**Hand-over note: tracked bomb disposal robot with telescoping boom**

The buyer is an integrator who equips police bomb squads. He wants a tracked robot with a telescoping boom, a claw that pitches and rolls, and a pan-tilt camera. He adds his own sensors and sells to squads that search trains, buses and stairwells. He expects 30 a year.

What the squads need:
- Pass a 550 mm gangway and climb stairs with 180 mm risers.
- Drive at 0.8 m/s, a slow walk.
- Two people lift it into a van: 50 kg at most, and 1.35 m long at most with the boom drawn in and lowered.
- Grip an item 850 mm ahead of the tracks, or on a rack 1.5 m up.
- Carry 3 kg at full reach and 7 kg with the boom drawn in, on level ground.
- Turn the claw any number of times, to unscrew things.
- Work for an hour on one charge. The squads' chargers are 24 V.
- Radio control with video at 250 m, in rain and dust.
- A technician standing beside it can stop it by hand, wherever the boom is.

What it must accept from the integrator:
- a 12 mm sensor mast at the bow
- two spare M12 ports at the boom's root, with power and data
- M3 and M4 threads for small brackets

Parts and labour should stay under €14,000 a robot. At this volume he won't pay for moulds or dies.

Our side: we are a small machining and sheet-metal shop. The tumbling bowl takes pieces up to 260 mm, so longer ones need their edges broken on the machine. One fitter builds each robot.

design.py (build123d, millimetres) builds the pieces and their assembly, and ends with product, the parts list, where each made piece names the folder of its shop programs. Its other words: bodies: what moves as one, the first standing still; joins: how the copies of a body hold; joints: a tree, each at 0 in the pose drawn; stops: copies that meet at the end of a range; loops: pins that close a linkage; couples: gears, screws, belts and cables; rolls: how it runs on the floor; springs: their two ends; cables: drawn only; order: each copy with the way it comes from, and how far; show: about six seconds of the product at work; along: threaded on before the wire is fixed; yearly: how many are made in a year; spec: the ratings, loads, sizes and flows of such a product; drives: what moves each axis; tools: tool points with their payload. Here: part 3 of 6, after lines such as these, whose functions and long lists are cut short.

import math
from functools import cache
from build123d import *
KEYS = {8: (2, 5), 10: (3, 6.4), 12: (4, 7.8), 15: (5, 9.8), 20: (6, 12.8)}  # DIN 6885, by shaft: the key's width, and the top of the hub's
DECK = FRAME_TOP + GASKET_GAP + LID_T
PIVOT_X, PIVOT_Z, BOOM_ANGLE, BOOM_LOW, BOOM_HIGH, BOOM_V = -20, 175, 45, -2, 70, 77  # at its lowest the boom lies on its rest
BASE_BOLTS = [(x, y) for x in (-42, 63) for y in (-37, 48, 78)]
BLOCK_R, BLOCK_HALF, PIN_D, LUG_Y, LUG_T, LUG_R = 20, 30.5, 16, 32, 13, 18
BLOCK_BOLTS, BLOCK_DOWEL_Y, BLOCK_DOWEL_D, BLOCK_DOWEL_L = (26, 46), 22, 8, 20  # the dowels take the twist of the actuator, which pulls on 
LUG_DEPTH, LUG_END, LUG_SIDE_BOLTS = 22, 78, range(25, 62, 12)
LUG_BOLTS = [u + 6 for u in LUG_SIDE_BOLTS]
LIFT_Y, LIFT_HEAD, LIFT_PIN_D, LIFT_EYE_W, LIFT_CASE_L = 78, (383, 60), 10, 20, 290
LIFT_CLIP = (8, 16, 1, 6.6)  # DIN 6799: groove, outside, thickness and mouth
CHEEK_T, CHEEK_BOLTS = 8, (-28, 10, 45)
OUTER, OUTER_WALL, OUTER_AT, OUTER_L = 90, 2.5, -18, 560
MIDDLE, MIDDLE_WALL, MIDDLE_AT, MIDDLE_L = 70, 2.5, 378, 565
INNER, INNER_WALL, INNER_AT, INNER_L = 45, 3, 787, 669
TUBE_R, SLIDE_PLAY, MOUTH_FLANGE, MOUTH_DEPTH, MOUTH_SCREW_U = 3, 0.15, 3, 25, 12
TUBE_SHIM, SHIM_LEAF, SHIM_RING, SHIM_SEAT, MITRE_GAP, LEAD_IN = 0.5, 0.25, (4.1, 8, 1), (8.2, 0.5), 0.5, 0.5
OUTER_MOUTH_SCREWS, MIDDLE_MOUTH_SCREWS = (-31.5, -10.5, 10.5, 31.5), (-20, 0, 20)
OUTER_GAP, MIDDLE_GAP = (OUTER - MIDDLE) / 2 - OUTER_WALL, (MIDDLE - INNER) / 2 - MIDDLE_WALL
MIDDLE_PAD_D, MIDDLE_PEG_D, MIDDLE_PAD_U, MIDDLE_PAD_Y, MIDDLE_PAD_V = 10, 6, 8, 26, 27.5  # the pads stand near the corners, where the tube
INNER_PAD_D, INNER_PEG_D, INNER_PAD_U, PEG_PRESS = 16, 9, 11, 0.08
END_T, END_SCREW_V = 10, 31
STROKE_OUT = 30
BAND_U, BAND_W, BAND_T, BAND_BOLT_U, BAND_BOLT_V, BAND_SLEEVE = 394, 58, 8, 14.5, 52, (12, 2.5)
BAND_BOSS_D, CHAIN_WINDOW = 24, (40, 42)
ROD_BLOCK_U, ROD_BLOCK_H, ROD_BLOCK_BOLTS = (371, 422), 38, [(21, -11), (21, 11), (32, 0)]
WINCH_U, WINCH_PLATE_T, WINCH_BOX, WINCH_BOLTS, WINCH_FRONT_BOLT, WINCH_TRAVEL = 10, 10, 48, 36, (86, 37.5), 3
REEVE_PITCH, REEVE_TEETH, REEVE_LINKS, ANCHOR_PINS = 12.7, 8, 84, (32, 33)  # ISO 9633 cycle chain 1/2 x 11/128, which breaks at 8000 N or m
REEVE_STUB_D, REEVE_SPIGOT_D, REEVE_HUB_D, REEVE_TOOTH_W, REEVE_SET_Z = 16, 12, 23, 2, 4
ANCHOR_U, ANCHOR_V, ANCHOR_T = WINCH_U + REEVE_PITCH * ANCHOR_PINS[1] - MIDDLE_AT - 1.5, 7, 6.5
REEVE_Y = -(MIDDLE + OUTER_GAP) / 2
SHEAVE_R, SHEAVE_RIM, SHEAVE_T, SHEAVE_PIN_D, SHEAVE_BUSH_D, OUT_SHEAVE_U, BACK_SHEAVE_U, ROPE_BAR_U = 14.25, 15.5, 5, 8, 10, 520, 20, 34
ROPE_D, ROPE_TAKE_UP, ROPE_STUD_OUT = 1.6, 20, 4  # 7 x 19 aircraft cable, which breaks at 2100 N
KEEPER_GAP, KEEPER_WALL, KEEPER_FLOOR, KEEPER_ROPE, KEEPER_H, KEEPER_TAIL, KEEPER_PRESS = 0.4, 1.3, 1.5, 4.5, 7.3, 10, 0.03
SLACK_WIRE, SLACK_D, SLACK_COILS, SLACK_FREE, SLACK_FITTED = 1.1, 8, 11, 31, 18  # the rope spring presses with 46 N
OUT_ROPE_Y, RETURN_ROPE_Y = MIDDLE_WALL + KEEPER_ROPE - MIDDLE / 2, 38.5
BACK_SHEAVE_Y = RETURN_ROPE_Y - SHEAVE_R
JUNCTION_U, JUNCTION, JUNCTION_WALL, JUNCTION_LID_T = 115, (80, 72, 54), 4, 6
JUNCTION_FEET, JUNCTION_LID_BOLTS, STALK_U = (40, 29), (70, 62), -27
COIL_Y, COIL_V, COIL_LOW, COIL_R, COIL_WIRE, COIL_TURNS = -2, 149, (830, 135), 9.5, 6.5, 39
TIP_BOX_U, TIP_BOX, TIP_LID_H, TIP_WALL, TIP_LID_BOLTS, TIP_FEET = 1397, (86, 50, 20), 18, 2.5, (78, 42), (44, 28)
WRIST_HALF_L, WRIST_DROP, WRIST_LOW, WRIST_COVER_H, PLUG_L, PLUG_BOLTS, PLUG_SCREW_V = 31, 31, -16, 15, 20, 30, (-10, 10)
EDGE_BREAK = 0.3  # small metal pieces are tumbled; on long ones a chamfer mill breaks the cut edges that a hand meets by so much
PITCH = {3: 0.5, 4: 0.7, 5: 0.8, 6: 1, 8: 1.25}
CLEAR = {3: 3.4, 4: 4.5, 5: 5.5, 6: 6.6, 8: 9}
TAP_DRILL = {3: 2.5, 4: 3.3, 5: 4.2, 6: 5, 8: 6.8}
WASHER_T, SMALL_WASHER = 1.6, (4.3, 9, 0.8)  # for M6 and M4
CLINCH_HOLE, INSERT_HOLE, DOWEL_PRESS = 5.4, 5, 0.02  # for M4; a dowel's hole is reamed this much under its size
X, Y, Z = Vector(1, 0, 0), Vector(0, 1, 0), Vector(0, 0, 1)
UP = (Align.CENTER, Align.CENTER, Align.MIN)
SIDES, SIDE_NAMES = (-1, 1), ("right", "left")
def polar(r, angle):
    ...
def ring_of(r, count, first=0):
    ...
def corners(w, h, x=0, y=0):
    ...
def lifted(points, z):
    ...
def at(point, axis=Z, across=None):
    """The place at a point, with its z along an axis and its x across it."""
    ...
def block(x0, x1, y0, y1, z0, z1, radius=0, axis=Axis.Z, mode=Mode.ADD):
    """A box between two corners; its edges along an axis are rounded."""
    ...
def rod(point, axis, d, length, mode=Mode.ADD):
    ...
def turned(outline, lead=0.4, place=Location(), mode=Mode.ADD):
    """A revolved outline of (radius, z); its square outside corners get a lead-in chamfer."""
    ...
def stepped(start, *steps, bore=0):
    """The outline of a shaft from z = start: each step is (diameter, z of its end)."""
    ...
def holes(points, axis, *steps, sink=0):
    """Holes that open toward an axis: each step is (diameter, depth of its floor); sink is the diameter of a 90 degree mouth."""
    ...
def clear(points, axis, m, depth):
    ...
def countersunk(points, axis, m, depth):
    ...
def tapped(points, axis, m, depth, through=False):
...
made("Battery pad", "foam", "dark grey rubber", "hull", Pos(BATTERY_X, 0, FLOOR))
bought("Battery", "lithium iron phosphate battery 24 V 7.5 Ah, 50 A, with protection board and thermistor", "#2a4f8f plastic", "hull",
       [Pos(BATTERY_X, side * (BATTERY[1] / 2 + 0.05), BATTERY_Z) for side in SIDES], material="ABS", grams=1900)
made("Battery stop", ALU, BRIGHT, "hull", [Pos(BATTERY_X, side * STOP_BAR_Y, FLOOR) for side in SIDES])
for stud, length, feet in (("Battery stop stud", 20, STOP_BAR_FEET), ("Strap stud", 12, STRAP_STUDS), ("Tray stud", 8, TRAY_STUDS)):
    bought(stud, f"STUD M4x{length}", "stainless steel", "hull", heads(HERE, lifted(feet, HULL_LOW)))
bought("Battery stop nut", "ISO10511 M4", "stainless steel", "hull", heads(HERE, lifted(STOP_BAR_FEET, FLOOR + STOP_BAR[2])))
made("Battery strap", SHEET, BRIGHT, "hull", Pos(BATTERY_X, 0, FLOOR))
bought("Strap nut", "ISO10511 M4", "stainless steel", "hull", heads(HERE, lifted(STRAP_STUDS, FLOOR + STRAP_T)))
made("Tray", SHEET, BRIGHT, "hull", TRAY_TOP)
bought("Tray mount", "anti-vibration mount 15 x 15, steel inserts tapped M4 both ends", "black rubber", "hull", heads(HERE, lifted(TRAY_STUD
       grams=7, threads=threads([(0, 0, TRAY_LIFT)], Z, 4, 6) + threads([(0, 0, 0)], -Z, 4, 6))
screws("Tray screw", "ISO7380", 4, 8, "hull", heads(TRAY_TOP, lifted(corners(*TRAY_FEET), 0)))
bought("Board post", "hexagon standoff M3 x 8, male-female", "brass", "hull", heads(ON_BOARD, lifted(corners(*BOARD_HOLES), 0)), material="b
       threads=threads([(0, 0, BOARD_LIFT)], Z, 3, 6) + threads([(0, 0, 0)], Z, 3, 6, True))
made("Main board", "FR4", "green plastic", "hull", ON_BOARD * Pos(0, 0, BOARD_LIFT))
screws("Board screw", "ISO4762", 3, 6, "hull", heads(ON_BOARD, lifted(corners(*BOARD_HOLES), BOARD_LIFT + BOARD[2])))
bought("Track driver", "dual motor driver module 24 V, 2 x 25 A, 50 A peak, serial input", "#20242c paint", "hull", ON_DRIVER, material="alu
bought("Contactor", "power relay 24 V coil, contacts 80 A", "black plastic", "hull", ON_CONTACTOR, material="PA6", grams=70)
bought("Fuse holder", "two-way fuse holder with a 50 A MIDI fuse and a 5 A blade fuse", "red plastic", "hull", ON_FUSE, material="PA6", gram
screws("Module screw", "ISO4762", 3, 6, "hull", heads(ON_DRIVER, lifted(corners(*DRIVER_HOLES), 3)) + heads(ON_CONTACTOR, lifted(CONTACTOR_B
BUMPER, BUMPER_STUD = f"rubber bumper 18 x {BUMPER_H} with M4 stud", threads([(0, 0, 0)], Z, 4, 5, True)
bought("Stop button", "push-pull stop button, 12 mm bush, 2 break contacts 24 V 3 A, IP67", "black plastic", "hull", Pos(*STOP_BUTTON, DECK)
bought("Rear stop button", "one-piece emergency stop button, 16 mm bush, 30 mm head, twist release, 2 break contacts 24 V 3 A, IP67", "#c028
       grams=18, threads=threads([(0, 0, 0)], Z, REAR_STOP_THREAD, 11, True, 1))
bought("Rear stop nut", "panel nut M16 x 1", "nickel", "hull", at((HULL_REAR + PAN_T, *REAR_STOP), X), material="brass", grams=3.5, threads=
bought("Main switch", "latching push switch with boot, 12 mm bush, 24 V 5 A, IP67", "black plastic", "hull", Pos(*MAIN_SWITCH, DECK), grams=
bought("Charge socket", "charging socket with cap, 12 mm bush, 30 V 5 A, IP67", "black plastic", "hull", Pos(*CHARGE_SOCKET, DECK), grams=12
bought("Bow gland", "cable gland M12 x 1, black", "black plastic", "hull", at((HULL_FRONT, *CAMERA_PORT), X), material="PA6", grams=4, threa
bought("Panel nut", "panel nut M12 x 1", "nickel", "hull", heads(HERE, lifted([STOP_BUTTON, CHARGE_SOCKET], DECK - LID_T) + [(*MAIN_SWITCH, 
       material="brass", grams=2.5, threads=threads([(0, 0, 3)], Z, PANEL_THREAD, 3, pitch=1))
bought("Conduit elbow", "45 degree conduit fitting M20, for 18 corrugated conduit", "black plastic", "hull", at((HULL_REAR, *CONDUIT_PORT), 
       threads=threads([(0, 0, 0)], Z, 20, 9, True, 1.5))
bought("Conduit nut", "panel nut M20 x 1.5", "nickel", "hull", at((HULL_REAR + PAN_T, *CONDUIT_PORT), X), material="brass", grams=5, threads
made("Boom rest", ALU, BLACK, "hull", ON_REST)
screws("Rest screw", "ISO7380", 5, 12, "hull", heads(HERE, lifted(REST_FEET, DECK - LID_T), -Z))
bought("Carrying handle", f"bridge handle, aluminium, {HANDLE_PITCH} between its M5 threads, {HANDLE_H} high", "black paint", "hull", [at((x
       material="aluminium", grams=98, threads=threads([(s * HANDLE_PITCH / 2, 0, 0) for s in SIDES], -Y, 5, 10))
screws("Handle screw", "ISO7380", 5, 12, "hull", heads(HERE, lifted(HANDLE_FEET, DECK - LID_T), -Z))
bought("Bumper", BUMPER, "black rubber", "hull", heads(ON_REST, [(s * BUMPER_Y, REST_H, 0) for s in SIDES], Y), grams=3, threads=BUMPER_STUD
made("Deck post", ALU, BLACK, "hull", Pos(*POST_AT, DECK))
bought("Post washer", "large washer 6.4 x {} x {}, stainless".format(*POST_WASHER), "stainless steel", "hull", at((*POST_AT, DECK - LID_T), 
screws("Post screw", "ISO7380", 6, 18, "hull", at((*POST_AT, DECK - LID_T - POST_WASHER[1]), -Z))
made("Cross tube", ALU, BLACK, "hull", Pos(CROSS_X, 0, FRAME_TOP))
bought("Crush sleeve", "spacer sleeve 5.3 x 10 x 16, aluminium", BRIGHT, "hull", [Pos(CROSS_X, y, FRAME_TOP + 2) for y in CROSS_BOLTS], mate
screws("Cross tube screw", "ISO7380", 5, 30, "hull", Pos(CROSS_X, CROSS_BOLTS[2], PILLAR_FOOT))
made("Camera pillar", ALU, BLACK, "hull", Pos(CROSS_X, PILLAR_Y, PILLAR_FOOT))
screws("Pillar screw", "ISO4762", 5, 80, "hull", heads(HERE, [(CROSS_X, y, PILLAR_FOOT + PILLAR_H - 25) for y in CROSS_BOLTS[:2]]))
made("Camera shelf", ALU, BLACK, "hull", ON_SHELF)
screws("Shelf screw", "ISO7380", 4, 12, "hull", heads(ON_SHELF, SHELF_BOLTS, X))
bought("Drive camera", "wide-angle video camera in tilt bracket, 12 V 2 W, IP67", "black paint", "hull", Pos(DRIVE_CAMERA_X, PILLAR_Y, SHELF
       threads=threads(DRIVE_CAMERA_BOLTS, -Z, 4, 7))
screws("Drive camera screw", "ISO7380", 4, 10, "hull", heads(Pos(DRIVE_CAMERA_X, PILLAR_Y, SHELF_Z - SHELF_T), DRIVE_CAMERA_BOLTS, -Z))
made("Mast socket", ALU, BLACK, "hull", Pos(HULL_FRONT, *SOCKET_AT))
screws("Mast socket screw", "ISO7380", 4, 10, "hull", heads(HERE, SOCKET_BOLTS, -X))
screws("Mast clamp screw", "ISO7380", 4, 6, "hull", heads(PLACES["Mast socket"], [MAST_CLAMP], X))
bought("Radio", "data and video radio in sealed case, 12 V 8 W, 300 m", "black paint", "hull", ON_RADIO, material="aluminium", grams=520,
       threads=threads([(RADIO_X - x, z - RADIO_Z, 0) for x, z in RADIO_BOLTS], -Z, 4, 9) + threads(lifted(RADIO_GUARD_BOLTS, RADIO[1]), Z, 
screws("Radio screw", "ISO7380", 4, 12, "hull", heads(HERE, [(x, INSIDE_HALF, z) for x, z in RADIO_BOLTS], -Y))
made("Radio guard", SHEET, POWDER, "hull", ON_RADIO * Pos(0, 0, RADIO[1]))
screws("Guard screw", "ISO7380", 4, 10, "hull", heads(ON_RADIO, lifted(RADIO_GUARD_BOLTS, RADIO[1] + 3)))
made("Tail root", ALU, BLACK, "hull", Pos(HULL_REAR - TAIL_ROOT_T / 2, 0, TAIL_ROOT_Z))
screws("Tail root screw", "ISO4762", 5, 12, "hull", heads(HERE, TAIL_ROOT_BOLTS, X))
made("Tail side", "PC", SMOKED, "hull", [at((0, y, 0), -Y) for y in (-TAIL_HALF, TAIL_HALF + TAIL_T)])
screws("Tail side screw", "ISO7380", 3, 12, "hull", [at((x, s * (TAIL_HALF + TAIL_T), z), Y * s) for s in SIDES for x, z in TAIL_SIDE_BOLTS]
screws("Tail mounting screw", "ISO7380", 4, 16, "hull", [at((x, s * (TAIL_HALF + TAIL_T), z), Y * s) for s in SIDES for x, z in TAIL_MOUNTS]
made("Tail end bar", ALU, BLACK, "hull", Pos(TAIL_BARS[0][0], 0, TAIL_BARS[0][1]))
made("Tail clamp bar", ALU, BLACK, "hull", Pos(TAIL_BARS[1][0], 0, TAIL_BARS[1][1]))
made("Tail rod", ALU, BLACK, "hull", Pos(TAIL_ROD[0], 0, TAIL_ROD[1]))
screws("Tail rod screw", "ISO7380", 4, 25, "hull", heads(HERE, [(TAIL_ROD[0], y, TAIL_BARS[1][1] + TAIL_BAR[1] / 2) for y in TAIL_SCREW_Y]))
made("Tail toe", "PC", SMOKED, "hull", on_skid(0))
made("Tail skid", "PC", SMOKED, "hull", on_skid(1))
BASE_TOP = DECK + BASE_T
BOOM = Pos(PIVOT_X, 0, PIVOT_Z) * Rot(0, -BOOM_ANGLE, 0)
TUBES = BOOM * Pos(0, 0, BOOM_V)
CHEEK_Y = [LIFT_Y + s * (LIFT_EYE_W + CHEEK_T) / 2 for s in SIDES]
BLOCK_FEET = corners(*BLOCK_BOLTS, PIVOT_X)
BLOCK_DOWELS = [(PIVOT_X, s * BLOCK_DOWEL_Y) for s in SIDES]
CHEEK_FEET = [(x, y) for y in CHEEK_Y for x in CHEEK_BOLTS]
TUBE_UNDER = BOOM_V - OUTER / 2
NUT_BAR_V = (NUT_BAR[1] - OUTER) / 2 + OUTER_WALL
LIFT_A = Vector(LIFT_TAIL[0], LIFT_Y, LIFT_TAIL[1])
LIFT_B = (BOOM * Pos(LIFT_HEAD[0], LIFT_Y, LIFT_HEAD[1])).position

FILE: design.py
LIFT_WAY, LIFT_SPAN = (LIFT_B - LIFT_A).normalized(), (LIFT_B - LIFT_A).length
LIFT_SHUT, LIFT_STROKE, LIFT_ROD_D, LIFT_ROD_L, LIFT_NOSE_SCREW = 305, 125, 22, 190, (20.1, 0, LIFT_CASE_L - 10)
# Its end switches are set to its length with the boom at its highest and on its rest, so that it never stalls on either
LIFT_ENDS = [round((BOOM * Rot(0, BOOM_ANGLE - angle, 0) * Pos(LIFT_HEAD[0], LIFT_Y, LIFT_HEAD[1])).position.sub(LIFT_A).length, 1) for angle in (BOOM_HIGH, BOOM_LOW)]
ON_LIFT = at(LIFT_A, LIFT_WAY, Y)


def make_lift_case():
    with BuildPart() as case:  # motor and gearing lie in line with the screw
        turned([(0, 22), (22, 22), (27, 26), (29, 34), (29, 140), (30, 142), (30, 152), (28, 160), (22, 172), (20, LIFT_CASE_L - 6), (17, LIFT_CASE_L),
                (LIFT_ROD_D / 2 + 0.05, LIFT_CASE_L), (LIFT_ROD_D / 2 + 0.05, LIFT_SHUT - LIFT_ROD_L), (0, LIFT_SHUT - LIFT_ROD_L)], 0)
        holes([LIFT_NOSE_SCREW], X, (3, 7))
        with BuildSketch(Plane.YZ):
            Circle(12)
            Rectangle(24, 23, align=(Align.CENTER, Align.MIN))
            Circle(LIFT_PIN_D / 2 + 0.03, mode=Mode.SUBTRACT)
        extrude(amount=LIFT_EYE_W / 2 - 0.2, both=True)
    return case.part


def make_lift_rod():
    with BuildPart() as ram:
        turned(stepped(-LIFT_ROD_L, (LIFT_ROD_D, 11)), 1)
        for s in SIDES:
            block(s * 15 - 5.2, s * 15 + 5.2, -12, 12, -26, 12, mode=Mode.SUBTRACT)
        rod((-12, 0, 0), X, LIFT_PIN_D + 0.06, 24, Mode.SUBTRACT)
    return ram.part


LIFT = f"in-line electric linear actuator 24 V, 2500 N, 10 mm/s, stroke {LIFT_STROKE}, self-locking screw, potentiometer, end switches set to {LIFT_ENDS[0]:.0f} and {LIFT_ENDS[1]:.0f} between the eyes"
LUGS_AT = [BOOM * at((0, s * (LUG_Y + LUG_T / 2), 0), -Y) for s in SIDES]
LIFT_PINS = [at(point + Y * (LIFT_EYE_W / 2 + CHEEK_T), -Y) * Rot(0, 0, turn) for point, turn in ((LIFT_A, 0), (LIFT_B, BOOM_ANGLE))]
made("Shoulder base", ALU, BLACK, "hull", Pos(0, 0, DECK))
screws("Base screw", "ISO4762", 6, 20, "hull", heads(HERE, lifted(BASE_BOLTS, BASE_TOP - 6.5)))
made("Pivot block", ALU, BLACK, "hull", at((PIVOT_X, 0, PIVOT_Z), -Y))
screws("Pivot block screw", "ISO4762", 6, 16, "hull", heads(HERE, lifted(BLOCK_FEET, DECK + 6.5), -Z))
bought("Pivot dowel", f"hardened dowel pin {BLOCK_DOWEL_D} m6 x {BLOCK_DOWEL_L}, steel, ISO 8734", "steel", "hull", heads(HERE, lifted(BLOCK_DOWELS, BASE_TOP - BLOCK_DOWEL_L / 2)),
       material="bearing steel 100Cr6", grams=7.9)
bought("Shoulder bush", "flanged composite bush 16 x 18 x 17, flange 24", "grey steel", "hull", [outboard(s, PIVOT_X, BLOCK_HALF, PIVOT_Z) for s in SIDES], material="steel", grams=8)
made("Cheek", ALU, BLACK, "hull", [at((0, y, BASE_TOP), -Y) for y in CHEEK_Y])
screws("Cheek screw", "ISO4762", 5, 16, "hull", heads(HERE, lifted(CHEEK_FEET, DECK + 6.5), -Z))
made("Boom lug", "aluminium 7075-T6", BLACK, "boom", LUGS_AT)
made("Nut bar", "stainless steel 304", "stainless steel", "boom", [BOOM * Pos(0, s * (LUG_Y + LUG_T / 2), TUBE_UNDER + OUTER_WALL) for s in SIDES])
screws("Lug screw", "ISO4762", 5, 30, "boom", heads(LUGS_AT, [(u, TUBE_UNDER - LUG_DEPTH, 0) for u in LUG_BOLTS], -Y), "blackened steel")
screws("Nut bar screw", "ISO7380", 3, 8, "boom", [TUBES * at((u, s * OUTER / 2, NUT_BAR_V), Y * s) for s in SIDES for u in LUG_SIDE_BOLTS])
made("Shoulder pin", STEEL, "stainless steel", "boom", at((PIVOT_X, -LUG_Y - LUG_T, PIVOT_Z), Y))
bought("Shoulder circlip", "retaining ring for a 16 shaft, DIN 471", "blackened spring steel", "boom", at((PIVOT_X, LUG_Y + LUG_T + 0.15, PIVOT_Z), Y), material="spring steel", grams=0.8, flexible=True)
bought("Lift case", LIFT, "#222428 plastic", "lift case", ON_LIFT, material="aluminium", grams=1280, threads=threads([LIFT_NOSE_SCREW], X, 3, 7))
screws("Lift nose screw", "ISO7380", 3, 6, "lift case", ON_LIFT * at(LIFT_NOSE_SCREW, X))
bought("Lift rod", LIFT, "chrome", "lift rod", ON_LIFT * Pos(0, 0, LIFT_SPAN), material="stainless steel 304", grams=270)
made("Lift pin", "alloy steel 42CrMo4", "zinc steel", ["hull", "boom"], LIFT_PINS)
# E-clips, since the front one can only be reached from the side, between the rod block and its plate
bought("Lift circlip", f"DIN6799 {LIFT_CLIP[0]}", "blackened spring steel", ["hull", "boom"], heads(LIFT_PINS, [(0, 0, LIFT_EYE_W + 2 * CHEEK_T + 0.15)]), flexible=True)


# ================================================================ telescope
ON_OUTER, ON_MIDDLE, ON_INNER = [TUBES * Pos(u, 0, 0) for u in (OUTER_AT, MIDDLE_AT, INNER_AT)]
REEVE_R = pitch_radius(REEVE_PITCH, REEVE_TEETH)
REEVE_IDLER_U = WINCH_U + chain_centres(REEVE_PITCH, REEVE_LINKS, REEVE_TEETH, REEVE_TEETH)
MIDDLE_STOP_U = OUTER_AT + OUTER_L - MOUTH_DEPTH - MIDDLE_AT - STROKE_OUT - MIDDLE_PAD_D / 2
INNER_STOP_U = MIDDLE_AT + MIDDLE_L - MOUTH_DEPTH - INNER_AT - STROKE_OUT - INNER_PAD_D / 2 - 2  # it only catches the inner tube if a rope fails
MIDDLE_PADS = ([((MIDDLE_PAD_U, k * MIDDLE_PAD_Y, s * MIDDLE / 2), Z * s) for s in SIDES for k in SIDES]
               + [((MIDDLE_PAD_U, s * MIDDLE / 2, k * MIDDLE_PAD_V), Y * s) for s in SIDES for k in SIDES])

MIDDLE_STOPS = [((MIDDLE_STOP_U, k * MIDDLE_PAD_Y, s * MIDDLE / 2), Z * s) for s in SIDES for k in SIDES]
INNER_PADS = [((INNER_PAD_U, 0, s * INNER / 2), Z * s) for s in SIDES] + [((INNER_PAD_U, -INNER / 2, s * 11), -Y) for s in SIDES] + [((ROPE_BAR_U + 18, INNER / 2, 0), Y)]
INNER_STOPS = [((INNER_STOP_U, 0, INNER / 2), Z)]
END_BUMPERS = [(END_T, 0, s * (MIDDLE / 2 - 2)) for s in SIDES]
WINCH_FRONT_BOLTS = [(WINCH_FRONT_BOLT[0], s * WINCH_FRONT_BOLT[1]) for s in SIDES]
WINCH_REAR_BOLTS = [(OUTER_AT + END_T / 2, v) for v in (-END_SCREW_V, END_SCREW_V)]
ANCHOR_BOLTS = [(ANCHOR_U + du, ANCHOR_V) for du in (-9, 9)]
PLUG_SCREW_U, PITCH_PLUG_U, PITCH_PLUG_V = INNER_L - PLUG_L / 2, 1425 - INNER_AT, -12
TIP_BOX_FEET = [p for p in corners(*TIP_FEET) if p[0] * p[1] > 0]
ROPE_BAR_SEAT, ROPE_BAR_D, ROPE_BAR_FLAT, RETURN_END_Y, ROPE_STUD_HOLE = 10, 10.04, 3, BACK_SHEAVE_Y - SHEAVE_R, 3.7
SIGHT_HOLES, SIGHT_HOLE_D = [(u, 0, INNER / 2) for u in range(190, 560, 26)], 3.4


def square_tube(size, wall, length):
    block(0, length, -size / 2, size / 2, -size / 2, size / 2, TUBE_R, Axis.X)
    block(0, length, wall - size / 2, size / 2 - wall, wall - size / 2, size / 2 - wall, max(0, TUBE_R - wall), Axis.X, Mode.SUBTRACT)


def mouth_screws(size, length, rows):
    """Point and axis of each screw, on all four faces of a tube."""
    return [(X * (length - MOUTH_SCREW_U) + out * size / 2 + X.cross(out) * v, out) for out in (Y, Z, -Y, -Z) for v in rows]


def make_outer_tube():
    half, band = OUTER / 2, BAND_U - OUTER_AT
    with BuildPart() as tube:
        square_tube(OUTER, OUTER_WALL, OUTER_L)
        for point, axis in mouth_screws(OUTER, OUTER_L, OUTER_MOUTH_SCREWS):
            clear([point], axis, 4, OUTER_WALL)
        for s in SIDES:
            clear([(u - OUTER_AT, s * half, v) for u, v in WINCH_REAR_BOLTS], Y * s, 4, OUTER_WALL)
            clear([(u - OUTER_AT, s * (LUG_Y + LUG_T / 2), -half) for u in LUG_BOLTS], -Z, 5, OUTER_WALL)
            clear([(u - OUTER_AT, s * half, NUT_BAR_V) for u in LUG_SIDE_BOLTS], Y * s, 3, OUTER_WALL)
        holes([(WINCH_U - OUTER_AT, -half, 0)], -Y, (CHAIN_WINDOW[1], OUTER_WALL))
        # The chain's ends are pinned to their anchor, and its slack is felt, through this window, which the band plate covers
        block(band - CHAIN_WINDOW[0] / 2, band + CHAIN_WINDOW[0] / 2, -half, OUTER_WALL - half, -CHAIN_WINDOW[1] / 2, CHAIN_WINDOW[1] / 2, 8, Axis.Y, Mode.SUBTRACT)
        holes([(LIFT_HEAD[0] - OUTER_AT, half, LIFT_HEAD[1] - BOOM_V)], Y, (BAND_BOSS_D, OUTER_WALL))  # for the lift plate's boss
        holes([(u - OUTER_AT, -half, v) for u, v in WINCH_FRONT_BOLTS], -Y, (CLINCH_HOLE, OUTER_WALL))  # clinch nuts are pressed in from a mandrel
        holes(lifted(corners(*JUNCTION_FEET, JUNCTION_U - OUTER_AT), half), Z, (CLINCH_HOLE, OUTER_WALL))
        holes([(REEVE_IDLER_U - OUTER_AT, -half, 0)], -Y, (REEVE_SPIGOT_D, OUTER_WALL))
    return tube.part


def make_middle_tube():
    half = MIDDLE / 2
    with BuildPart() as tube:
        square_tube(MIDDLE, MIDDLE_WALL, MIDDLE_L)
        for point, axis in mouth_screws(MIDDLE, MIDDLE_L, MIDDLE_MOUTH_SCREWS):
            clear([point], axis, 4, MIDDLE_WALL)
        for point, axis in MIDDLE_PADS + MIDDLE_STOPS:
            holes([point], axis, (MIDDLE_PEG_D, MIDDLE_WALL))
        # The return sheave and its keeper stand in this slot
        block(-10, BACK_SHEAVE_U + SHEAVE_R + 3, half - MIDDLE_WALL - 1, half + 1, -KEEPER_ROPE - 0.1, KEEPER_H - KEEPER_ROPE + 0.1, 3.1, Axis.Y, Mode.SUBTRACT)
        holes([(BACK_SHEAVE_U, BACK_SHEAVE_Y, half)], Z, (SHEAVE_PIN_D - DOWEL_PRESS, MIDDLE))
        countersunk([(OUT_SHEAVE_U, -half, SHEAVE_R)], -Y, 4, MIDDLE_WALL)
        countersunk([(u, MIDDLE_WALL - half, v) for u, v in ANCHOR_BOLTS], Y, 4, MIDDLE_WALL)
        holes([(u, half, v) for u, v in ANCHOR_BOLTS], Y, (10, MIDDLE_WALL))  # the anchor's screws and their key go in here
    return tube.part


def make_inner_tube():
    half = INNER / 2
    with BuildPart() as tube:
        square_tube(INNER, INNER_WALL, INNER_L)
        for point, axis in INNER_PADS + INNER_STOPS:
            holes([point], axis, (INNER_PEG_D, INNER_WALL))
        block(-10, SHEAVE_R + 2, half - INNER_WALL - 1, half + 1, -5.5, 5.5, 3.5, Axis.Y, Mode.SUBTRACT)  # clears the return sheave
        holes([(ROPE_BAR_U, half, 0)], Y, (ROPE_BAR_SEAT, INNER))
        for s in SIDES:
            countersunk([(PLUG_SCREW_U, s * half, v) for v in PLUG_SCREW_V], Y * s, 4, INNER_WALL)
        holes([(PITCH_PLUG_U, -half, PITCH_PLUG_V)], -Y, (8, INNER_WALL))
        holes([(TIP_BOX_U - INNER_AT + x, y, half) for x, y in TIP_BOX_FEET], Z, (CLINCH_HOLE, INNER_WALL))
        holes(SIGHT_HOLES, Z, (SIGHT_HOLE_D, INNER_WALL), sink=SIGHT_HOLE_D + 2 * EDGE_BREAK)
    return tube.part


def mouth_strip(size, wall, slider, rows, rope=False):
    """One of the four mitred strips that line a tube's mouth: it lies on +x, with its flange beyond z = 0."""
    face, back, edge = slider / 2 + SLIDE_PLAY, size / 2 - wall - TUBE_SHIM, size / 2
    mitre = lambda x, side: (x, side * (x - MITRE_GAP))
    with BuildPart() as strip:
        with BuildSketch():
            Polygon(mitre(face, -1), mitre(back, -1), mitre(back, 1), mitre(face, 1), align=None)
            Rectangle(size, 2 * back - 5, mode=Mode.INTERSECT)
        extrude(amount=-MOUTH_DEPTH)
        chamfer(strip.edges().group_by(Axis.Z)[0], LEAD_IN)
        with BuildSketch():
            Polygon(mitre(face, -1), mitre(edge, -1), mitre(edge, 1), mitre(face, 1), align=None)
            RectangleRounded(size, size, TUBE_R, mode=Mode.INTERSECT)
        extrude(amount=MOUTH_FLANGE)
        holes([(back, v, -MOUTH_SCREW_U) for v in rows], X, (INSERT_HOLE, back - face))
        if rope:
            clear([(RETURN_ROPE_Y, 0, MOUTH_FLANGE)], Z, 3, MOUTH_FLANGE + MOUTH_DEPTH)
    return strip.part


def make_outer_mouth():
    return mouth_strip(OUTER, OUTER_WALL, MIDDLE, OUTER_MOUTH_SCREWS)


def make_rope_mouth():
    return mouth_strip(OUTER, OUTER_WALL, MIDDLE, OUTER_MOUTH_SCREWS, True)


def make_middle_mouth():
    return mouth_strip(MIDDLE, MIDDLE_WALL, INNER, MIDDLE_MOUTH_SCREWS)


def mouth_shim(rows):
    """None to four leaves lie behind each strip, for 0.15 to 0.4 of play in all; one more takes up wear, with the boom in place"""
    with BuildPart() as leaf:
        Box(2 * MOUTH_SCREW_U - 1, 2 * rows[-1] + 14, SHIM_LEAF, align=UP)
        clear([(0, v, SHIM_LEAF) for v in rows], Z, 4, SHIM_LEAF)
    return leaf.part


def make_outer_shim():
    return mouth_shim(OUTER_MOUTH_SCREWS)


def make_middle_shim():
    return mouth_shim(MIDDLE_MOUTH_SCREWS)


def slide_pad(d, peg, gap, wall):
    with BuildPart() as pad:  # it stands on a shim ring of 0.1 to 1, picked for the tubes at hand, and is shut in between them; as a stop it has none
        turned(stepped(0.2 - wall - 2 * TUBE_SHIM, (peg + PEG_PRESS, 0), (d, gap - SLIDE_PLAY - TUBE_SHIM)), 0.4)
    return pad.part


def make_middle_pad():
    return slide_pad(MIDDLE_PAD_D, MIDDLE_PEG_D, OUTER_GAP, MIDDLE_WALL)


def make_inner_pad():
    return slide_pad(INNER_PAD_D, INNER_PEG_D, MIDDLE_GAP, INNER_WALL)


def shimmed_threads(points, axis, depth):
    """M4 threads in a side of a tube's plug, each under a seat for the shim rings that fill the gap to the tube's wall."""
    holes(points, axis, SHIM_SEAT, (4, depth), (TAP_DRILL[4], depth + 3 * PITCH[4]))


def make_end_plate():
    half = OUTER / 2 - OUTER_WALL - TUBE_SHIM
    with BuildPart() as plate:
        block(-half, half, -half, half, 0, END_T, 1.5)
        chamfer(plate.edges().group_by(Axis.Z)[-1], LEAD_IN)
        block(-20, 20, -20, 20, 3, END_T, 6, mode=Mode.SUBTRACT)
        block(-half - 10, -MIDDLE / 2 + 1.5, -22, 22, 3.5, END_T, 5.5, mode=Mode.SUBTRACT)  # room for the chain round the winch's sprocket
        tapped([(y, v, END_T) for _, y, v in END_BUMPERS], Z, 4, 6)
        tapped([(OUT_ROPE_Y, 2 * SHEAVE_R, END_T)], Z, 5, END_T, True)
        for s in SIDES:
            shimmed_threads([(s * half, v, END_T / 2) for _, v in WINCH_REAR_BOLTS], X * s, 8.5)
    return plate.part


def make_sheave():
    bore, root = SHEAVE_BUSH_D / 2, SHEAVE_R - ROPE_D / 2
    with BuildPart() as sheave:
        side = [(bore, SHEAVE_T / 2), (SHEAVE_RIM, SHEAVE_T / 2), (SHEAVE_RIM, 1), (root, 1)]
        turned([(r, -z) for r, z in side] + side[::-1], 0.3)
    return sheave.part


def make_rope_keeper():
    inside = SHEAVE_RIM + KEEPER_GAP
    with BuildPart() as keeper:  # it wraps a sheave too closely for a slack rope to leave the groove, and is open toward -x
        for r, floor, mode in ((inside + KEEPER_WALL, 0, Mode.ADD), (inside, KEEPER_FLOOR, Mode.SUBTRACT)):
            with BuildSketch(Plane.XY.offset(floor)):
                with BuildLine():
                    ThreePointArc((0, -r), (r, 0), (0, r))
                    Polyline((0, r), (-KEEPER_TAIL, r), (-KEEPER_TAIL, -r), (0, -r))
                make_face()
            extrude(amount=KEEPER_H - floor, mode=mode)
        holes([(0, 0, KEEPER_FLOOR)], Z, (SHEAVE_PIN_D - KEEPER_PRESS, KEEPER_FLOOR))
    return keeper.part


def make_idler_stub():
    with BuildPart() as stub:  # its spigot stands in the tube's wall and takes the pull of both strands
        turned(stepped(0.3 - OUTER_WALL, (REEVE_SPIGOT_D - 0.02, 0), (REEVE_STUB_D, 5.7), (REEVE_STUB_D + 4, 6.9)), 0.2)
        tapped([(0, 0, 6.9)], Z, 6, 6.6 + OUTER_WALL, True)
    return stub.part


def make_sheave_stub():
    with BuildPart() as stub:
        turned(stepped(0, (SHEAVE_PIN_D, KEEPER_H), (SHEAVE_PIN_D + 4, KEEPER_H + 1.2)), 0.2)
        tapped([(0, 0, KEEPER_H + 1.2)], Z, 4, KEEPER_H + 1.2, True)
    return stub.part


def make_rope_bar():
    end = MIDDLE_WALL + 1 - MIDDLE / 2
    with BuildPart() as bar:  # both ropes come swaged, and end behind it in balls: one is laid into the slot, the other's stud passes the hole
        turned(stepped(end, (ROPE_BAR_D, INNER / 2)), 0.3)
        block(-ROPE_BAR_D, ROPE_BAR_D, -1.1, 1.1, end, OUT_ROPE_Y + 0.9, mode=Mode.SUBTRACT)
        block(ROPE_BAR_FLAT, ROPE_BAR_D, -ROPE_BAR_D, ROPE_BAR_D, RETURN_END_Y - SLACK_D / 2 - 0.3, RETURN_END_Y + SLACK_D / 2 + 0.3, mode=Mode.SUBTRACT)
        holes([(ROPE_BAR_FLAT, 0, RETURN_END_Y)], X, (ROPE_STUD_HOLE, ROPE_BAR_D))
    return bar.part


def make_rope_spring():
    """It follows the ropes as they stretch under load or bed in, by up to 10, so that the return rope stays taut"""
    return make_sleeve(SLACK_D - 2 * SLACK_WIRE, SLACK_D, SLACK_FITTED)


def make_spring_guide():
    with BuildPart() as guide:  # the return rope's ball draws it down on the rope bar, so that the spring never carries the working pull
        turned(stepped(0, (SLACK_D - 2 * SLACK_WIRE - 0.3, SLACK_FITTED), (SLACK_D + 1, SLACK_FITTED + 2.5), bore=ROPE_STUD_HOLE), 0.2)
    return guide.part


def make_chain_anchor():
    pins, middle, half = [WINCH_U + k * REEVE_PITCH - MIDDLE_AT for k in ANCHOR_PINS], OUTER_GAP / 2, REEVE_TOOTH_W / 2
    with BuildPart() as anchor:  # its tongue stands in for one inner link, and a connecting link joins each end of the chain to it
        block(ANCHOR_U - 14, ANCHOR_U + 14, ANCHOR_V - 5, ANCHOR_V + 5, 0, ANCHOR_T, 2)
        block(pins[0] - 4, pins[1] + 4, ANCHOR_V + 2.5, REEVE_R + 4, middle - half, middle + half, 3.9)
        holes([(u, REEVE_R, middle + half) for u in pins], Z, (3.7, REEVE_TOOTH_W))
        tapped(lifted(ANCHOR_BOLTS, ANCHOR_T), Z, 4, ANCHOR_T, True)
    return anchor.part


def make_rope_terminal():
    thread = MOUTH_FLANGE + MOUTH_DEPTH
    with BuildPart() as terminal:
        turned(stepped(-thread - 16, (3.6, -thread - 0.1), (3, ROPE_STUD_OUT)), 0)
    return terminal.part


ADJUSTER_END, ADJUSTER_NECK, ADJUSTER_HEAD = -END_T - ROPE_TAKE_UP, 5, 13


def make_rope_adjuster():
    with BuildPart() as adjuster:  # the out rope's ball lies in its head; screwed out, it tightens both ropes
        turned(stepped(ADJUSTER_END, (5, ADJUSTER_NECK), (8, ADJUSTER_HEAD), bore=2), 0.3)
        holes([(0, 0, ADJUSTER_HEAD)], Z, (4.2, 5))
        block(0, 5, -0.9, 0.9, ADJUSTER_END, ADJUSTER_HEAD, mode=Mode.SUBTRACT)
    return adjuster.part


def make_winch_plate():
    bar, front, waist = WINCH_FRONT_BOLT[0] - 6, WINCH_FRONT_BOLT[0] + WINCH_TRAVEL + 6, LUG_SIDE_BOLTS[0] - 19
    with BuildPart() as plate:
        with BuildSketch(Pos(-WINCH_U, 0)):
            with Locations(((OUTER_AT + front) / 2, 0)):
                RectangleRounded(front - OUTER_AT, 2 * END_SCREW_V + 12, 5)
            with Locations(((bar + front) / 2, 0)):
                RectangleRounded(front - bar, 2 * WINCH_FRONT_BOLT[1] + 12, 5)
            with Locations(*[((waist + bar) / 2, s * (END_SCREW_V + 12)) for s in SIDES]):
                RectangleRounded(bar - waist, 30, 6.5, mode=Mode.SUBTRACT)
            with Locations(*[(u + WINCH_TRAVEL / 2, v) for u, v in WINCH_FRONT_BOLTS + WINCH_REAR_BOLTS]):  # it slides back to tension the chain, and its screws hold 2400 N by friction
                SlotCenterToCenter(WINCH_TRAVEL, CLEAR[4], mode=Mode.SUBTRACT)
        extrude(amount=WINCH_PLATE_T)
        holes([(0, 0, WINCH_PLATE_T)], Z, (32, WINCH_PLATE_T))
        countersunk(lifted(corners(WINCH_BOLTS, WINCH_BOLTS), 0), -Z, 4, WINCH_PLATE_T)
    return plate.part


WINCH_DEPTH, WINCH_SHAFT_D, WINCH_COLLAR, WINCH_COLLARS, WINCH_STAGE_D, WINCH_CAP = 56, 12, (43, 47, 7), (WINCH_BOX / 2, 86), 45, 186
WINCH_REACH = OUTER / 2 + WINCH_PLATE_T + REEVE_Y
WINCH_AXIS = at((0, 0, WINCH_DEPTH / 2), X)
WINCH_SCREWS = [((x, 0, (WINCH_DEPTH + WINCH_STAGE_D) / 2), Z) for x in (42, 74)] + [((WINCH_CAP, y, WINCH_DEPTH / 2 + z), X) for y, z in ring_of(19.5, 2, 45)]


def make_winch_gearbox():
    with BuildPart() as gearbox:
        block(-WINCH_BOX / 2, WINCH_BOX / 2, -WINCH_BOX / 2, WINCH_BOX / 2, 0, WINCH_DEPTH, 1.5)
        holes(lifted(corners(WINCH_BOLTS, WINCH_BOLTS), 0), -Z, (4, 10))
        holes([(0, 0, WINCH_DEPTH)], Z, (22.1, 3), (WINCH_SHAFT_D + 0.1, WINCH_DEPTH))
    return gearbox.part


def make_winch_motor():
    (seat, _, width), (near, far) = WINCH_COLLAR, WINCH_COLLARS
    with BuildPart() as motor:  # planetary stage between two collars, motor, encoder cap
        turned(stepped(near, (seat, near + width), (WINCH_STAGE_D, far), (seat, far + width), (46, WINCH_CAP), (33, 192), (30, 212)), 0.4, WINCH_AXIS)
        for point, axis in WINCH_SCREWS:
            holes([point], axis, (3, 8))
    return motor.part


def make_winch_shaft():
    key, top = KEYS[WINCH_SHAFT_D]
    with BuildPart() as shaft:
        turned(stepped(-WINCH_REACH - REEVE_TOOTH_W / 2, (WINCH_SHAFT_D, WINCH_DEPTH - 2.8), (22, WINCH_DEPTH - 0.5), (11, WINCH_DEPTH)), 0.3)
        block(-key / 2, key / 2, 0, top - 0.2, -WINCH_REACH, 14 - WINCH_REACH)
    return shaft.part


def make_band_plate():
    with BuildPart() as plate:
        block(-BAND_W / 2, BAND_W / 2, -BAND_BOLT_V - 8, BAND_BOLT_V + 8, 0, BAND_T, 5)
        for x in (-BAND_BOLT_U, BAND_BOLT_U):
            block(x - 9, x + 9, 10 - BAND_BOLT_V, BAND_BOLT_V - 10, BAND_T / 2, BAND_T, 4, mode=Mode.SUBTRACT)
        clear(lifted(corners(2 * BAND_BOLT_U, 2 * BAND_BOLT_V), BAND_T), Z, 6, BAND_T)
    return plate.part


ROD_BLOCK_AT = (LIFT_HEAD[0] - BAND_U, LIFT_HEAD[1] - BOOM_V)
ROD_BLOCK_D = LIFT_Y + LIFT_EYE_W / 2 + CHEEK_T - OUTER / 2 - BAND_T


def make_lift_plate():
    with BuildPart() as plate:
        block(-BAND_W / 2, BAND_W / 2, -BAND_BOLT_V - 8, BAND_BOLT_V + 8, 0, BAND_T, 5)
        for x in (-BAND_BOLT_U, BAND_BOLT_U):
            block(x - 9, x + 9, 10 - BAND_BOLT_V, -6, BAND_T / 2, BAND_T, 4, mode=Mode.SUBTRACT)
        clear(lifted(corners(2 * BAND_BOLT_U, 2 * BAND_BOLT_V), BAND_T), Z, 6, BAND_T)
        countersunk([(ROD_BLOCK_AT[0] + x, -ROD_BLOCK_AT[1] + y, 0) for x, y in ROD_BLOCK_BOLTS], -Z, 5, BAND_T)
        rod((ROD_BLOCK_AT[0], -ROD_BLOCK_AT[1], 0), -Z, BAND_BOSS_D - 0.05, OUTER_WALL - 0.2)  # it stands in the tube's wall, and passes the actuator's force on
    return plate.part


def make_rod_block():
    u0, u1 = [u - LIFT_HEAD[0] for u in ROD_BLOCK_U]
    fork = ROD_BLOCK_D - CHEEK_T - LIFT_EYE_W
    with BuildPart() as rod_block:
        block(u0, u1, -ROD_BLOCK_H / 2, ROD_BLOCK_H / 2, 0, ROD_BLOCK_D, 4)
        block(u0 - 10, 16.5, -30, 30, fork, fork + LIFT_EYE_W, 5.5, Axis.Y, Mode.SUBTRACT)
        block(u0 - 10, 14, -30, 30, -10, fork - CHEEK_T, 5.5, Axis.Y, Mode.SUBTRACT)
        holes([(0, 0, ROD_BLOCK_D)], Z, (LIFT_PIN_D, ROD_BLOCK_D))
        tapped(lifted(ROD_BLOCK_BOLTS, 0), -Z, 5, 14)
    return rod_block.part


def make_band_sleeve():
    """It is cut to the width of the tube at hand, so that the bolts can be drawn tight without pinching the slides."""
    return make_sleeve(BAND_SLEEVE[0] - 2 * BAND_SLEEVE[1], BAND_SLEEVE[0], OUTER)


OUTER_MOUTH, MIDDLE_MOUTH = ON_OUTER * at((OUTER_L, 0, 0), X), ON_MIDDLE * at((MIDDLE_L, 0, 0), X)
ON_WINCH = TUBES * at((WINCH_U, -OUTER / 2, 0), -Y)
ON_GEARBOX = ON_WINCH * Pos(0, 0, WINCH_PLATE_T)
ON_REEVE = TUBES * at((WINCH_U, REEVE_Y, 0), -Y)
ON_ANCHOR = ON_MIDDLE * at((0, -MIDDLE / 2, 0), -Y)
STUBS = [TUBES * at((REEVE_IDLER_U, OUTER_WALL - OUTER / 2, 0), Y), ON_MIDDLE * at((OUT_SHEAVE_U, MIDDLE_WALL - MIDDLE / 2, SHEAVE_R), Y)]
SHEAVES = [ON_MIDDLE * at((OUT_SHEAVE_U, OUT_ROPE_Y, SHEAVE_R), Y), ON_MIDDLE * Pos(BACK_SHEAVE_U, BACK_SHEAVE_Y, 0)]
ROPE_ENDS = [ON_OUTER * at((0, OUT_ROPE_Y, 2 * SHEAVE_R), -X), OUTER_MOUTH * Pos(RETURN_ROPE_Y, 0, MOUTH_FLANGE)]
ON_SPRING = ON_INNER * at((ROPE_BAR_U + ROPE_BAR_FLAT, RETURN_END_Y, 0), X)
BAND, LIFT_BAND = [TUBES * at((BAND_U, s * OUTER / 2, 0), Y * s) for s in SIDES]
BAND_BOLTS = corners(2 * BAND_BOLT_U, 2 * BAND_BOLT_V)
WINCH = "right-angle worm gear motor 24 V 120 W, self-locking, 15 rpm, 24 N m, with keyed shaft and multi-turn absolute encoder"
CYCLE_CHAIN = (REEVE_PITCH, 7.75, 2.18, 5.9, 8.2)
TUBE_BLACK = "#2e2729 anodised aluminium"
PLUG_SHIM = "shim ring 4 x {1} x {2}, stainless, DIN 988".format(*SHIM_RING)  # made up to 0.5 to 1.5, and stuck in its seat with grease
made("Outer tube", ALU, TUBE_BLACK, "boom", ON_OUTER)
made("Middle tube", ALU, TUBE_BLACK, "middle", ON_MIDDLE)
made("Inner tube", ALU, BRIGHT, "inner", ON_INNER)
made("Rope mouth", ACETAL, WHITE_POM, "boom", OUTER_MOUTH)
made("Outer mouth", ACETAL, WHITE_POM, "boom", [OUTER_MOUTH * Rot(0, 0, a) for a in (90, 180, 270)])
made("Middle mouth", ACETAL, WHITE_POM, "middle", [MIDDLE_MOUTH * Rot(0, 0, a) for a in (0, 90, 180, 270)])

for mouth, body, frame, size, wall, length, rows in (("Outer", "boom", ON_OUTER, OUTER, OUTER_WALL, OUTER_L, OUTER_MOUTH_SCREWS),
                                                     ("Middle", "middle", ON_MIDDLE, MIDDLE, MIDDLE_WALL, MIDDLE_L, MIDDLE_MOUTH_SCREWS)):
    screws(f"{mouth} mouth screw", "ISO7380", 4, 8, body, [frame * at(*screw) for screw in mouth_screws(size, length, rows)])
    bought(f"{mouth} mouth insert", "INSERT M4x6", "brass", body, heads(PLACES[f"{mouth} mouth screw"], [(0, 0, -wall - TUBE_SHIM)]))
    made(f"{mouth} shim", "PET", "white plastic", body, heads([frame * at(*face) for face in mouth_screws(size, length, [0])], [(0, 0, -wall - TUBE_SHIM + k * SHIM_LEAF) for k in range(2)]))
for tube, frame, pads, stops, peg, grams in (("Middle", ON_MIDDLE, MIDDLE_PADS, MIDDLE_STOPS, MIDDLE_PEG_D, 0.33), ("Inner", ON_INNER, INNER_PADS, INNER_STOPS, INNER_PEG_D, 0.44)):
    bought(f"{tube} pad shim", f"shim ring {peg} x {peg + 6} x {TUBE_SHIM}, stainless, DIN 988", "stainless steel", tube.lower(), [frame * at(*pad) for pad in pads], material="stainless steel 304", grams=grams)
    made(f"{tube} pad", ACETAL, WHITE_POM, tube.lower(), heads(PLACES[f"{tube} pad shim"], [(0, 0, TUBE_SHIM)]) + [frame * at(*stop) for stop in stops])
bought("End bumper", BUMPER, "black rubber", "boom", heads(ON_OUTER, END_BUMPERS, X), grams=3, threads=BUMPER_STUD)
made("End plate", ALU, BLACK, "boom", ON_OUTER * at((0, 0, 0), X))
bought("End plate shim", PLUG_SHIM, "stainless steel", "boom", [TUBES * at((u, s * (OUTER / 2 - OUTER_WALL - SHIM_RING[2]), v), Y * s) for s in SIDES for u, v in WINCH_REAR_BOLTS],
       material="stainless steel 304", grams=0.3)
screws("End plate screw", "ISO7380", 4, 10, "boom", heads(TUBES, [(u, OUTER / 2, v) for u, v in WINCH_REAR_BOLTS], Y))
made("Winch plate", ALU, TUBE_BLACK, "boom", ON_WINCH)
screws("Winch rear screw", "ISO7380", 4, 20, "boom", heads(ON_GEARBOX, [(u - WINCH_U, v, 0) for u, v in WINCH_REAR_BOLTS]), "blackened steel")
screws("Winch front screw", "ISO7380", 4, 16, "boom", heads(ON_GEARBOX, [(u - WINCH_U, v, 0) for u, v in WINCH_FRONT_BOLTS]))
bought("Winch nut", "CLINCH M4", "zinc steel", "boom", heads(TUBES, [(u, OUTER_WALL - OUTER / 2, v) for u, v in WINCH_FRONT_BOLTS], Y))
bought("Winch gearbox", WINCH, "#1479b8 paint", "boom", ON_GEARBOX, material="aluminium", grams=380, threads=threads(lifted(corners(WINCH_BOLTS, WINCH_BOLTS), 0), -Z, 4, 10))
bought("Winch collar", WINCH, BRIGHT, "boom", heads(ON_GEARBOX * WINCH_AXIS, [(0, 0, x) for x in WINCH_COLLARS]), material="aluminium", grams=5)
bought("Winch motor", WINCH, "black paint", "boom", ON_GEARBOX, material="steel", grams=1010, threads=[t for point, axis in WINCH_SCREWS for t in threads([point], axis, 3, 8)])
screws("Winch cover screw", "ISO7380", 3, 6, "boom", [ON_GEARBOX * at(*screw) for screw in WINCH_SCREWS])
bought("Winch shaft", WINCH, "steel", "winch shaft", ON_GEARBOX, material="steel C45", grams=70)
screws("Gearbox screw", "ISO10642", 4, 16, "boom", heads(ON_WINCH, lifted(corners(WINCH_BOLTS, WINCH_BOLTS), 0), -Z))
bought("Winch sprocket", f"cycle chain sprocket 1/2 x 11/128, {REEVE_TEETH} teeth, hardened, bore {WINCH_SHAFT_D}, keyway 4, set screw M4", "steel", "winch shaft", ON_REEVE,
       material="steel C45", grams=42, threads=threads([(REEVE_HUB_D / 2, 0, REEVE_SET_Z)], X, 4, 5.5))
screws("Winch sprocket screw", "ISO4026", 4, 5, "winch shaft", ON_REEVE * at((WINCH_SHAFT_D / 2 + 5, 0, REEVE_SET_Z), X), "blackened steel")
bought("Idler sprocket", f"cycle chain idler sprocket 1/2 x 11/128, {REEVE_TEETH} teeth, with PTFE-lined bush {REEVE_STUB_D}", "steel", "chain idler", ON_REEVE * Pos(REEVE_IDLER_U - WINCH_U, 0, 0),
       material="steel C45", grams=15)
bought("Boom chain", f"cycle chain 1/2 x 11/128, ISO 9633, {REEVE_LINKS - ANCHOR_PINS[1] + ANCHOR_PINS[0]} pitches, counting a connecting link at each end", "grey steel", "boom", ON_REEVE, material="steel", grams=190)
made("Chain anchor", "alloy steel 42CrMo4", "zinc steel", "middle", ON_ANCHOR)
screws("Anchor screw", "ISO10642", 4, 8, "middle", heads(ON_ANCHOR, lifted(ANCHOR_BOLTS, -MIDDLE_WALL), -Z))
made("Idler stub", STEEL, "stainless steel", "boom", STUBS[0])
made("Sheave stub", STEEL, "stainless steel", "middle", STUBS[1])
screws("Stub screw", "ISO10642", 4, 10, "middle", STUBS[1] * at((0, 0, -MIDDLE_WALL), -Z), "blackened steel")
bought("Idler stub washer", "large washer ISO7093 M6, 18 x 1.6", "blackened steel", "boom", STUBS[0] * at((0, 0, -OUTER_WALL), -Z), material="steel", grams=2.8)
screws("Idler stub screw", "ISO7380", 6, 10, "boom", STUBS[0] * at((0, 0, -OUTER_WALL - WASHER_T), -Z), "blackened steel")
made("Sheave", ALU, BRIGHT, ["out sheave", "return sheave"], SHEAVES)
bought("Sheave bush", f"wrapped composite bush {SHEAVE_PIN_D} x {SHEAVE_BUSH_D} x {SHEAVE_T}", "grey steel", ["out sheave", "return sheave"], heads(SHEAVES, [(0, 0, -SHEAVE_T / 2)]),
       material="mild steel strip with sintered bronze and PTFE lining", grams=1.1)
made("Rope keeper", ALU, BRIGHT, "middle", [sheave * Pos(0, 0, -KEEPER_ROPE) * Rot(0, 0, turn) for sheave, turn in zip(SHEAVES, (0, 180))])
bought("Sheave pin", f"hardened dowel pin {SHEAVE_PIN_D} m6 x {MIDDLE}, steel, ISO 8734", "steel", "middle", SHEAVES[1] * Pos(0, 0, -MIDDLE / 2), material="bearing steel 100Cr6", grams=27)
made("Rope bar", STEEL, "stainless steel", "inner", ON_INNER * at((ROPE_BAR_U, 0, 0), Y))
made("Rope spring", "stainless steel 304", "stainless steel", "inner", ON_SPRING)
made("Spring guide", STEEL, "stainless steel", "inner", ON_SPRING)
bought("Out rope terminal", f"slotted cable adjuster M5 x {ADJUSTER_NECK - ADJUSTER_END}, for a swaged ball of 4", "stainless steel", "boom", ROPE_ENDS[0], material=STEEL, grams=5,
       threads=threads([(0, 0, ADJUSTER_NECK)], Z, 5, ADJUSTER_NECK - ADJUSTER_END, True))
bought("Adjuster nut", "ISO4032 M5", "stainless steel", "boom", ROPE_ENDS[0])
bought("Return rope terminal", f"swage stud M3 for {ROPE_D} wire rope, long", "stainless steel", "boom", ROPE_ENDS[1], material="stainless steel 316", grams=3,
       threads=threads([(0, 0, ROPE_STUD_OUT)], Z, 3, ROPE_STUD_OUT + MOUTH_FLANGE + MOUTH_DEPTH, True))
bought("Rope nut", "ISO4032 M3", "stainless steel", "boom", ROPE_ENDS[1] * Rot(0, 0, 90))
made("Band plate", ALU, BLACK, "boom", BAND)
made("Lift plate", ALU, BLACK, "boom", LIFT_BAND)
made("Band sleeve", ALU, BRIGHT, "boom", heads(BAND, lifted(BAND_BOLTS, 0), -Z))
bought("Band washer", "ISO7089 M6", "stainless steel", "boom", heads([BAND, LIFT_BAND], lifted(BAND_BOLTS, BAND_T)))
screws("Band bolt", "ISO4762", 6, 120, "boom", heads(BAND, lifted(BAND_BOLTS, BAND_T + WASHER_T)))
bought("Band nut", "ISO7040 M6", "stainless steel", "boom", heads(LIFT_BAND, lifted(BAND_BOLTS, BAND_T + WASHER_T)))
made("Rod block", ALU, TUBE_BLACK, "boom", LIFT_BAND * Pos(ROD_BLOCK_AT[0], -ROD_BLOCK_AT[1], BAND_T))
screws("Rod block screw", "ISO10642", 5, 20, "boom", heads(LIFT_BAND, [(ROD_BLOCK_AT[0] + x, -ROD_BLOCK_AT[1] + y, 0) for x, y in ROD_BLOCK_BOLTS], -Z))


# ================================================================ junction box, antenna, root camera and coiled cable
ON_JUNCTION = TUBES * Pos(JUNCTION_U, 0, OUTER / 2)
JX, JY, JZ = JUNCTION[0] / 2, JUNCTION[1] / 2, JUNCTION[2]
COIL_PORT, CONDUIT_IN = (JX, COIL_Y, COIL_V - BOOM_V - OUTER / 2), (-JX, -10, 22)
JUNCTION_SOCKETS = [((-8, -JY, 23), -Y), ((-3, JY, 29), Y), ((JX, 14, 14), X), ((JX, 12, 42), X)]
ANTENNA_PORT, STALK_PORT = (20, -JY, 44), (-JX, 12, 44)
TERMINAL_BOLTS = [(x, 0) for x in (-27, 27)]


def make_junction_box():
    with BuildPart() as box:
        block(-JX, JX, -JY, JY, 0, JZ, 4)
        with BuildSketch(Plane.XY.offset(JZ)) as room:
            Rectangle(JUNCTION[0] - 2 * JUNCTION_WALL, JUNCTION[1] - 2 * JUNCTION_WALL)
            with Locations(*corners(*JUNCTION_LID_BOLTS)):
                Circle(5, mode=Mode.SUBTRACT)
            fillet(room.vertices(), 6.5)
        extrude(amount=JUNCTION_WALL - JZ, mode=Mode.SUBTRACT)
        clear(lifted(corners(*JUNCTION_FEET), JUNCTION_WALL), Z, 4, JUNCTION_WALL)
        tapped(lifted(TERMINAL_BOLTS, JUNCTION_WALL), Z, 3, JUNCTION_WALL, True)
        tapped(lifted(corners(*JUNCTION_LID_BOLTS), JZ), Z, 3, 8)
        for point, axis, d in [(COIL_PORT, X, 12), (CONDUIT_IN, -X, 20), (ANTENNA_PORT, -Y, 8), (STALK_PORT, -X, 8)] + [(p, a, 12) for p, a in JUNCTION_SOCKETS]:
            holes([point], axis, (d, JUNCTION_WALL))
    return box.part


def make_junction_lid():
    with BuildPart() as lid:
        block(-JX, JX, -JY, JY, 0, JUNCTION_LID_T, 4)
        clear(lifted(corners(*JUNCTION_LID_BOLTS), JUNCTION_LID_T), Z, 3, JUNCTION_LID_T)
        tapped([(STALK_U, 0, JUNCTION_LID_T)], Z, 6, JUNCTION_LID_T, True)
    return lid.part


def make_terminal_rail():
    with BuildPart() as strip:
        block(-32, 32, -10, 10, 0, 3)
        with GridLocations(5.5, 0, 8, 1):
            Box(5, 18, 15, align=UP)
        clear(lifted(TERMINAL_BOLTS, 3), Z, 3, 3)
    return strip.part


def make_antenna():
    with BuildPart() as antenna:  # screws on along z; the whip stands off along x
        turned(stepped(-JUNCTION_WALL, (8, 0), (12, 4), (11, 17)), 0.4)
        with Locations((0, 0, 17)):
            Sphere(6.5)
        turned([(0, 0), (5.5, 0), (6, 25), (5.5, 72), (3.2, 100), (2.8, 158), (1.5, 160), (0, 160)], 0, at((0, 0, 17), X))
    return antenna.part


ROOT_CAMERA_H, ROOT_CAMERA_TILT = 66, 10


def make_camera_stalk():
    with BuildPart() as stalk:
        turned(stepped(-JUNCTION_LID_T, (6, 0), (24, 5), (9, 14), (15, 34), (8, 44)), 0.6)
        with Locations((0, 0, 16), (0, 0, 33)):
            Sphere(9)
        rod((-16, 0, 25), X, 5, 10)
        block(-22, -15, -8, 8, 22, 28, 2)
        block(-20, 10, -7, 7, 42, ROOT_CAMERA_H - 19, 3)
    return stalk.part


def make_root_camera():
    with BuildPart() as camera:
        turned([(0, -68), (10, -68), (12.5, -64), (12.5, -16), (19, -13), (20, -6), (20, 6), (18, 12), (13, 12), (10, 17), (5, 20), (0, 21)], 0,
               Pos(0, 0, ROOT_CAMERA_H) * Rot(0, 90 + ROOT_CAMERA_TILT, 0))
        block(-8, 8, -6, 6, ROOT_CAMERA_H - 19, ROOT_CAMERA_H - 10)
        block(-30, 30, -20, 20, ROOT_CAMERA_H - 30, ROOT_CAMERA_H - 19, mode=Mode.SUBTRACT)
    return camera.part


ON_TIP_BOX = TUBES * Pos(TIP_BOX_U, 0, INNER / 2)
TIP_TOP = TIP_BOX[2] + TIP_LID_H
COIL_SOCKET = (-22, COIL_Y, TIP_TOP)
COIL_START = Vector(JUNCTION_U + JX + 6, COIL_Y, COIL_V)
COIL_END = Vector(TIP_BOX_U + COIL_SOCKET[0] - 26, COIL_Y, BOOM_V + INNER / 2 + TIP_TOP + 17.5)


def make_coiled_cable():
    """It leaves its gland straight, lies over the band, and sags from there to its plug."""
    tail, steps = 22, 8
    free = COIL_START + X * 14
    line = Edge.make_spline([free + X * tail, Vector(BAND_U, COIL_Y, COIL_V), Vector(COIL_LOW[0], COIL_Y, COIL_LOW[1]), COIL_END - X * tail])
    points = [line @ (k / steps / COIL_TURNS) + Vector(0, *polar(COIL_R, 360 * k / steps)) for k in range(steps * COIL_TURNS + 1)]
    slope = (Z * 2 * math.pi * COIL_R + X * line.length / COIL_TURNS).normalized()
    turns = [Edge.make_spline(points[k:k + steps + 1], [slope, slope]) for k in range(0, steps * COIL_TURNS, steps)]
    path = Wire([Edge.make_line(COIL_START, free), Edge.make_spline([free, points[0]], [X, slope]), *turns, Edge.make_spline([points[-1], COIL_END], [slope, X])])
    with BuildPart() as cable:
        with BuildSketch(Plane(COIL_START, z_dir=X)):
            Circle(COIL_WIRE / 2)
        sweep(path=path)
    return cable.part


def wall_thread(d, depth, pitch=1):
    return threads([(0, 0, 0)], Z, d, depth, True, pitch)


SOCKET_THREADS, PLUG_THREAD = wall_thread(12, 5) + threads([(0, 0, 9)], Z, 12, 5.5, True, 1), threads([(0, 0, 9)], Z, 12, 5.5, pitch=1)  # IEC 61076-2 M12 x 1
JUNCTION_PLUGS = [ON_JUNCTION * at(*port) for port in JUNCTION_SOCKETS]
ON_STALK = ON_JUNCTION * Pos(STALK_U, 0, JZ + JUNCTION_LID_T)
ROOT_CAMERA = "bullet video camera on ball-joint stalk, 12 V 1.5 W, IP67"
made("Junction box", ALU, BLACK, "boom", ON_JUNCTION)
screws("Junction foot screw", "ISO7380", 4, 10, "boom", heads(ON_JUNCTION, lifted(corners(*JUNCTION_FEET), JUNCTION_WALL)))
bought("Junction foot nut", "CLINCH M4", "zinc steel", "boom", heads(ON_JUNCTION, lifted(corners(*JUNCTION_FEET), -OUTER_WALL), -Z))
made("Junction lid", ALU, BLACK, "boom", ON_JUNCTION * Pos(0, 0, JZ))
screws("Junction lid screw", "ISO4762", 3, 12, "boom", heads(ON_JUNCTION, lifted(corners(*JUNCTION_LID_BOLTS), JZ + JUNCTION_LID_T)), "blackened steel")
bought("Terminal rail", "spring terminal block, 3 decks of 8 ways, 10 A", "grey plastic", "boom", ON_JUNCTION * Pos(0, 0, JUNCTION_WALL), material="PA6", grams=22)
screws("Terminal screw", "ISO4762", 3, 6, "boom", heads(ON_JUNCTION, lifted(TERMINAL_BOLTS, JUNCTION_WALL + 3)))
bought("Coil gland", "cable gland M12 x 1, black, short thread", "black plastic", "boom", ON_JUNCTION * at(COIL_PORT, X), material="PA6", grams=4, threads=wall_thread(12, 5))
bought("Conduit gland", "straight conduit fitting M20", "black plastic", "boom", ON_JUNCTION * at(CONDUIT_IN, -X), material="PA6", grams=12, threads=wall_thread(20, 5, 1.5))

bought("Stalk gland", "cable gland M8 x 1, black", "black plastic", "boom", ON_JUNCTION * at(STALK_PORT, -X), material="PA6", grams=2, threads=wall_thread(8, 5))
bought("Junction socket", "M12 panel socket, Y-coded, 4 poles of 6 A and 4 for signals", "nickel", "boom", JUNCTION_PLUGS, material="brass", grams=10, threads=SOCKET_THREADS)
bought("Junction plug", "M12 cable plug, straight, Y-coded, 4 poles of 6 A and 4 for signals", "black plastic", "boom", JUNCTION_PLUGS[:2], material="PA6", grams=12, threads=PLUG_THREAD)
bought("Socket cap", "M12 sealing cap", "black plastic", "boom", JUNCTION_PLUGS[2:], material="PA6", grams=2, threads=PLUG_THREAD)
bought("Antenna", "whip antenna 2.4 GHz with swivel and bulkhead socket", "black rubber", "boom", ON_JUNCTION * at(ANTENNA_PORT, -Y) * Rot(0, 0, 48), grams=25, threads=wall_thread(8, JUNCTION_WALL))
bought("Camera stalk", ROOT_CAMERA, "black paint", "boom", ON_STALK, material="aluminium", grams=45, threads=wall_thread(6, JUNCTION_LID_T))
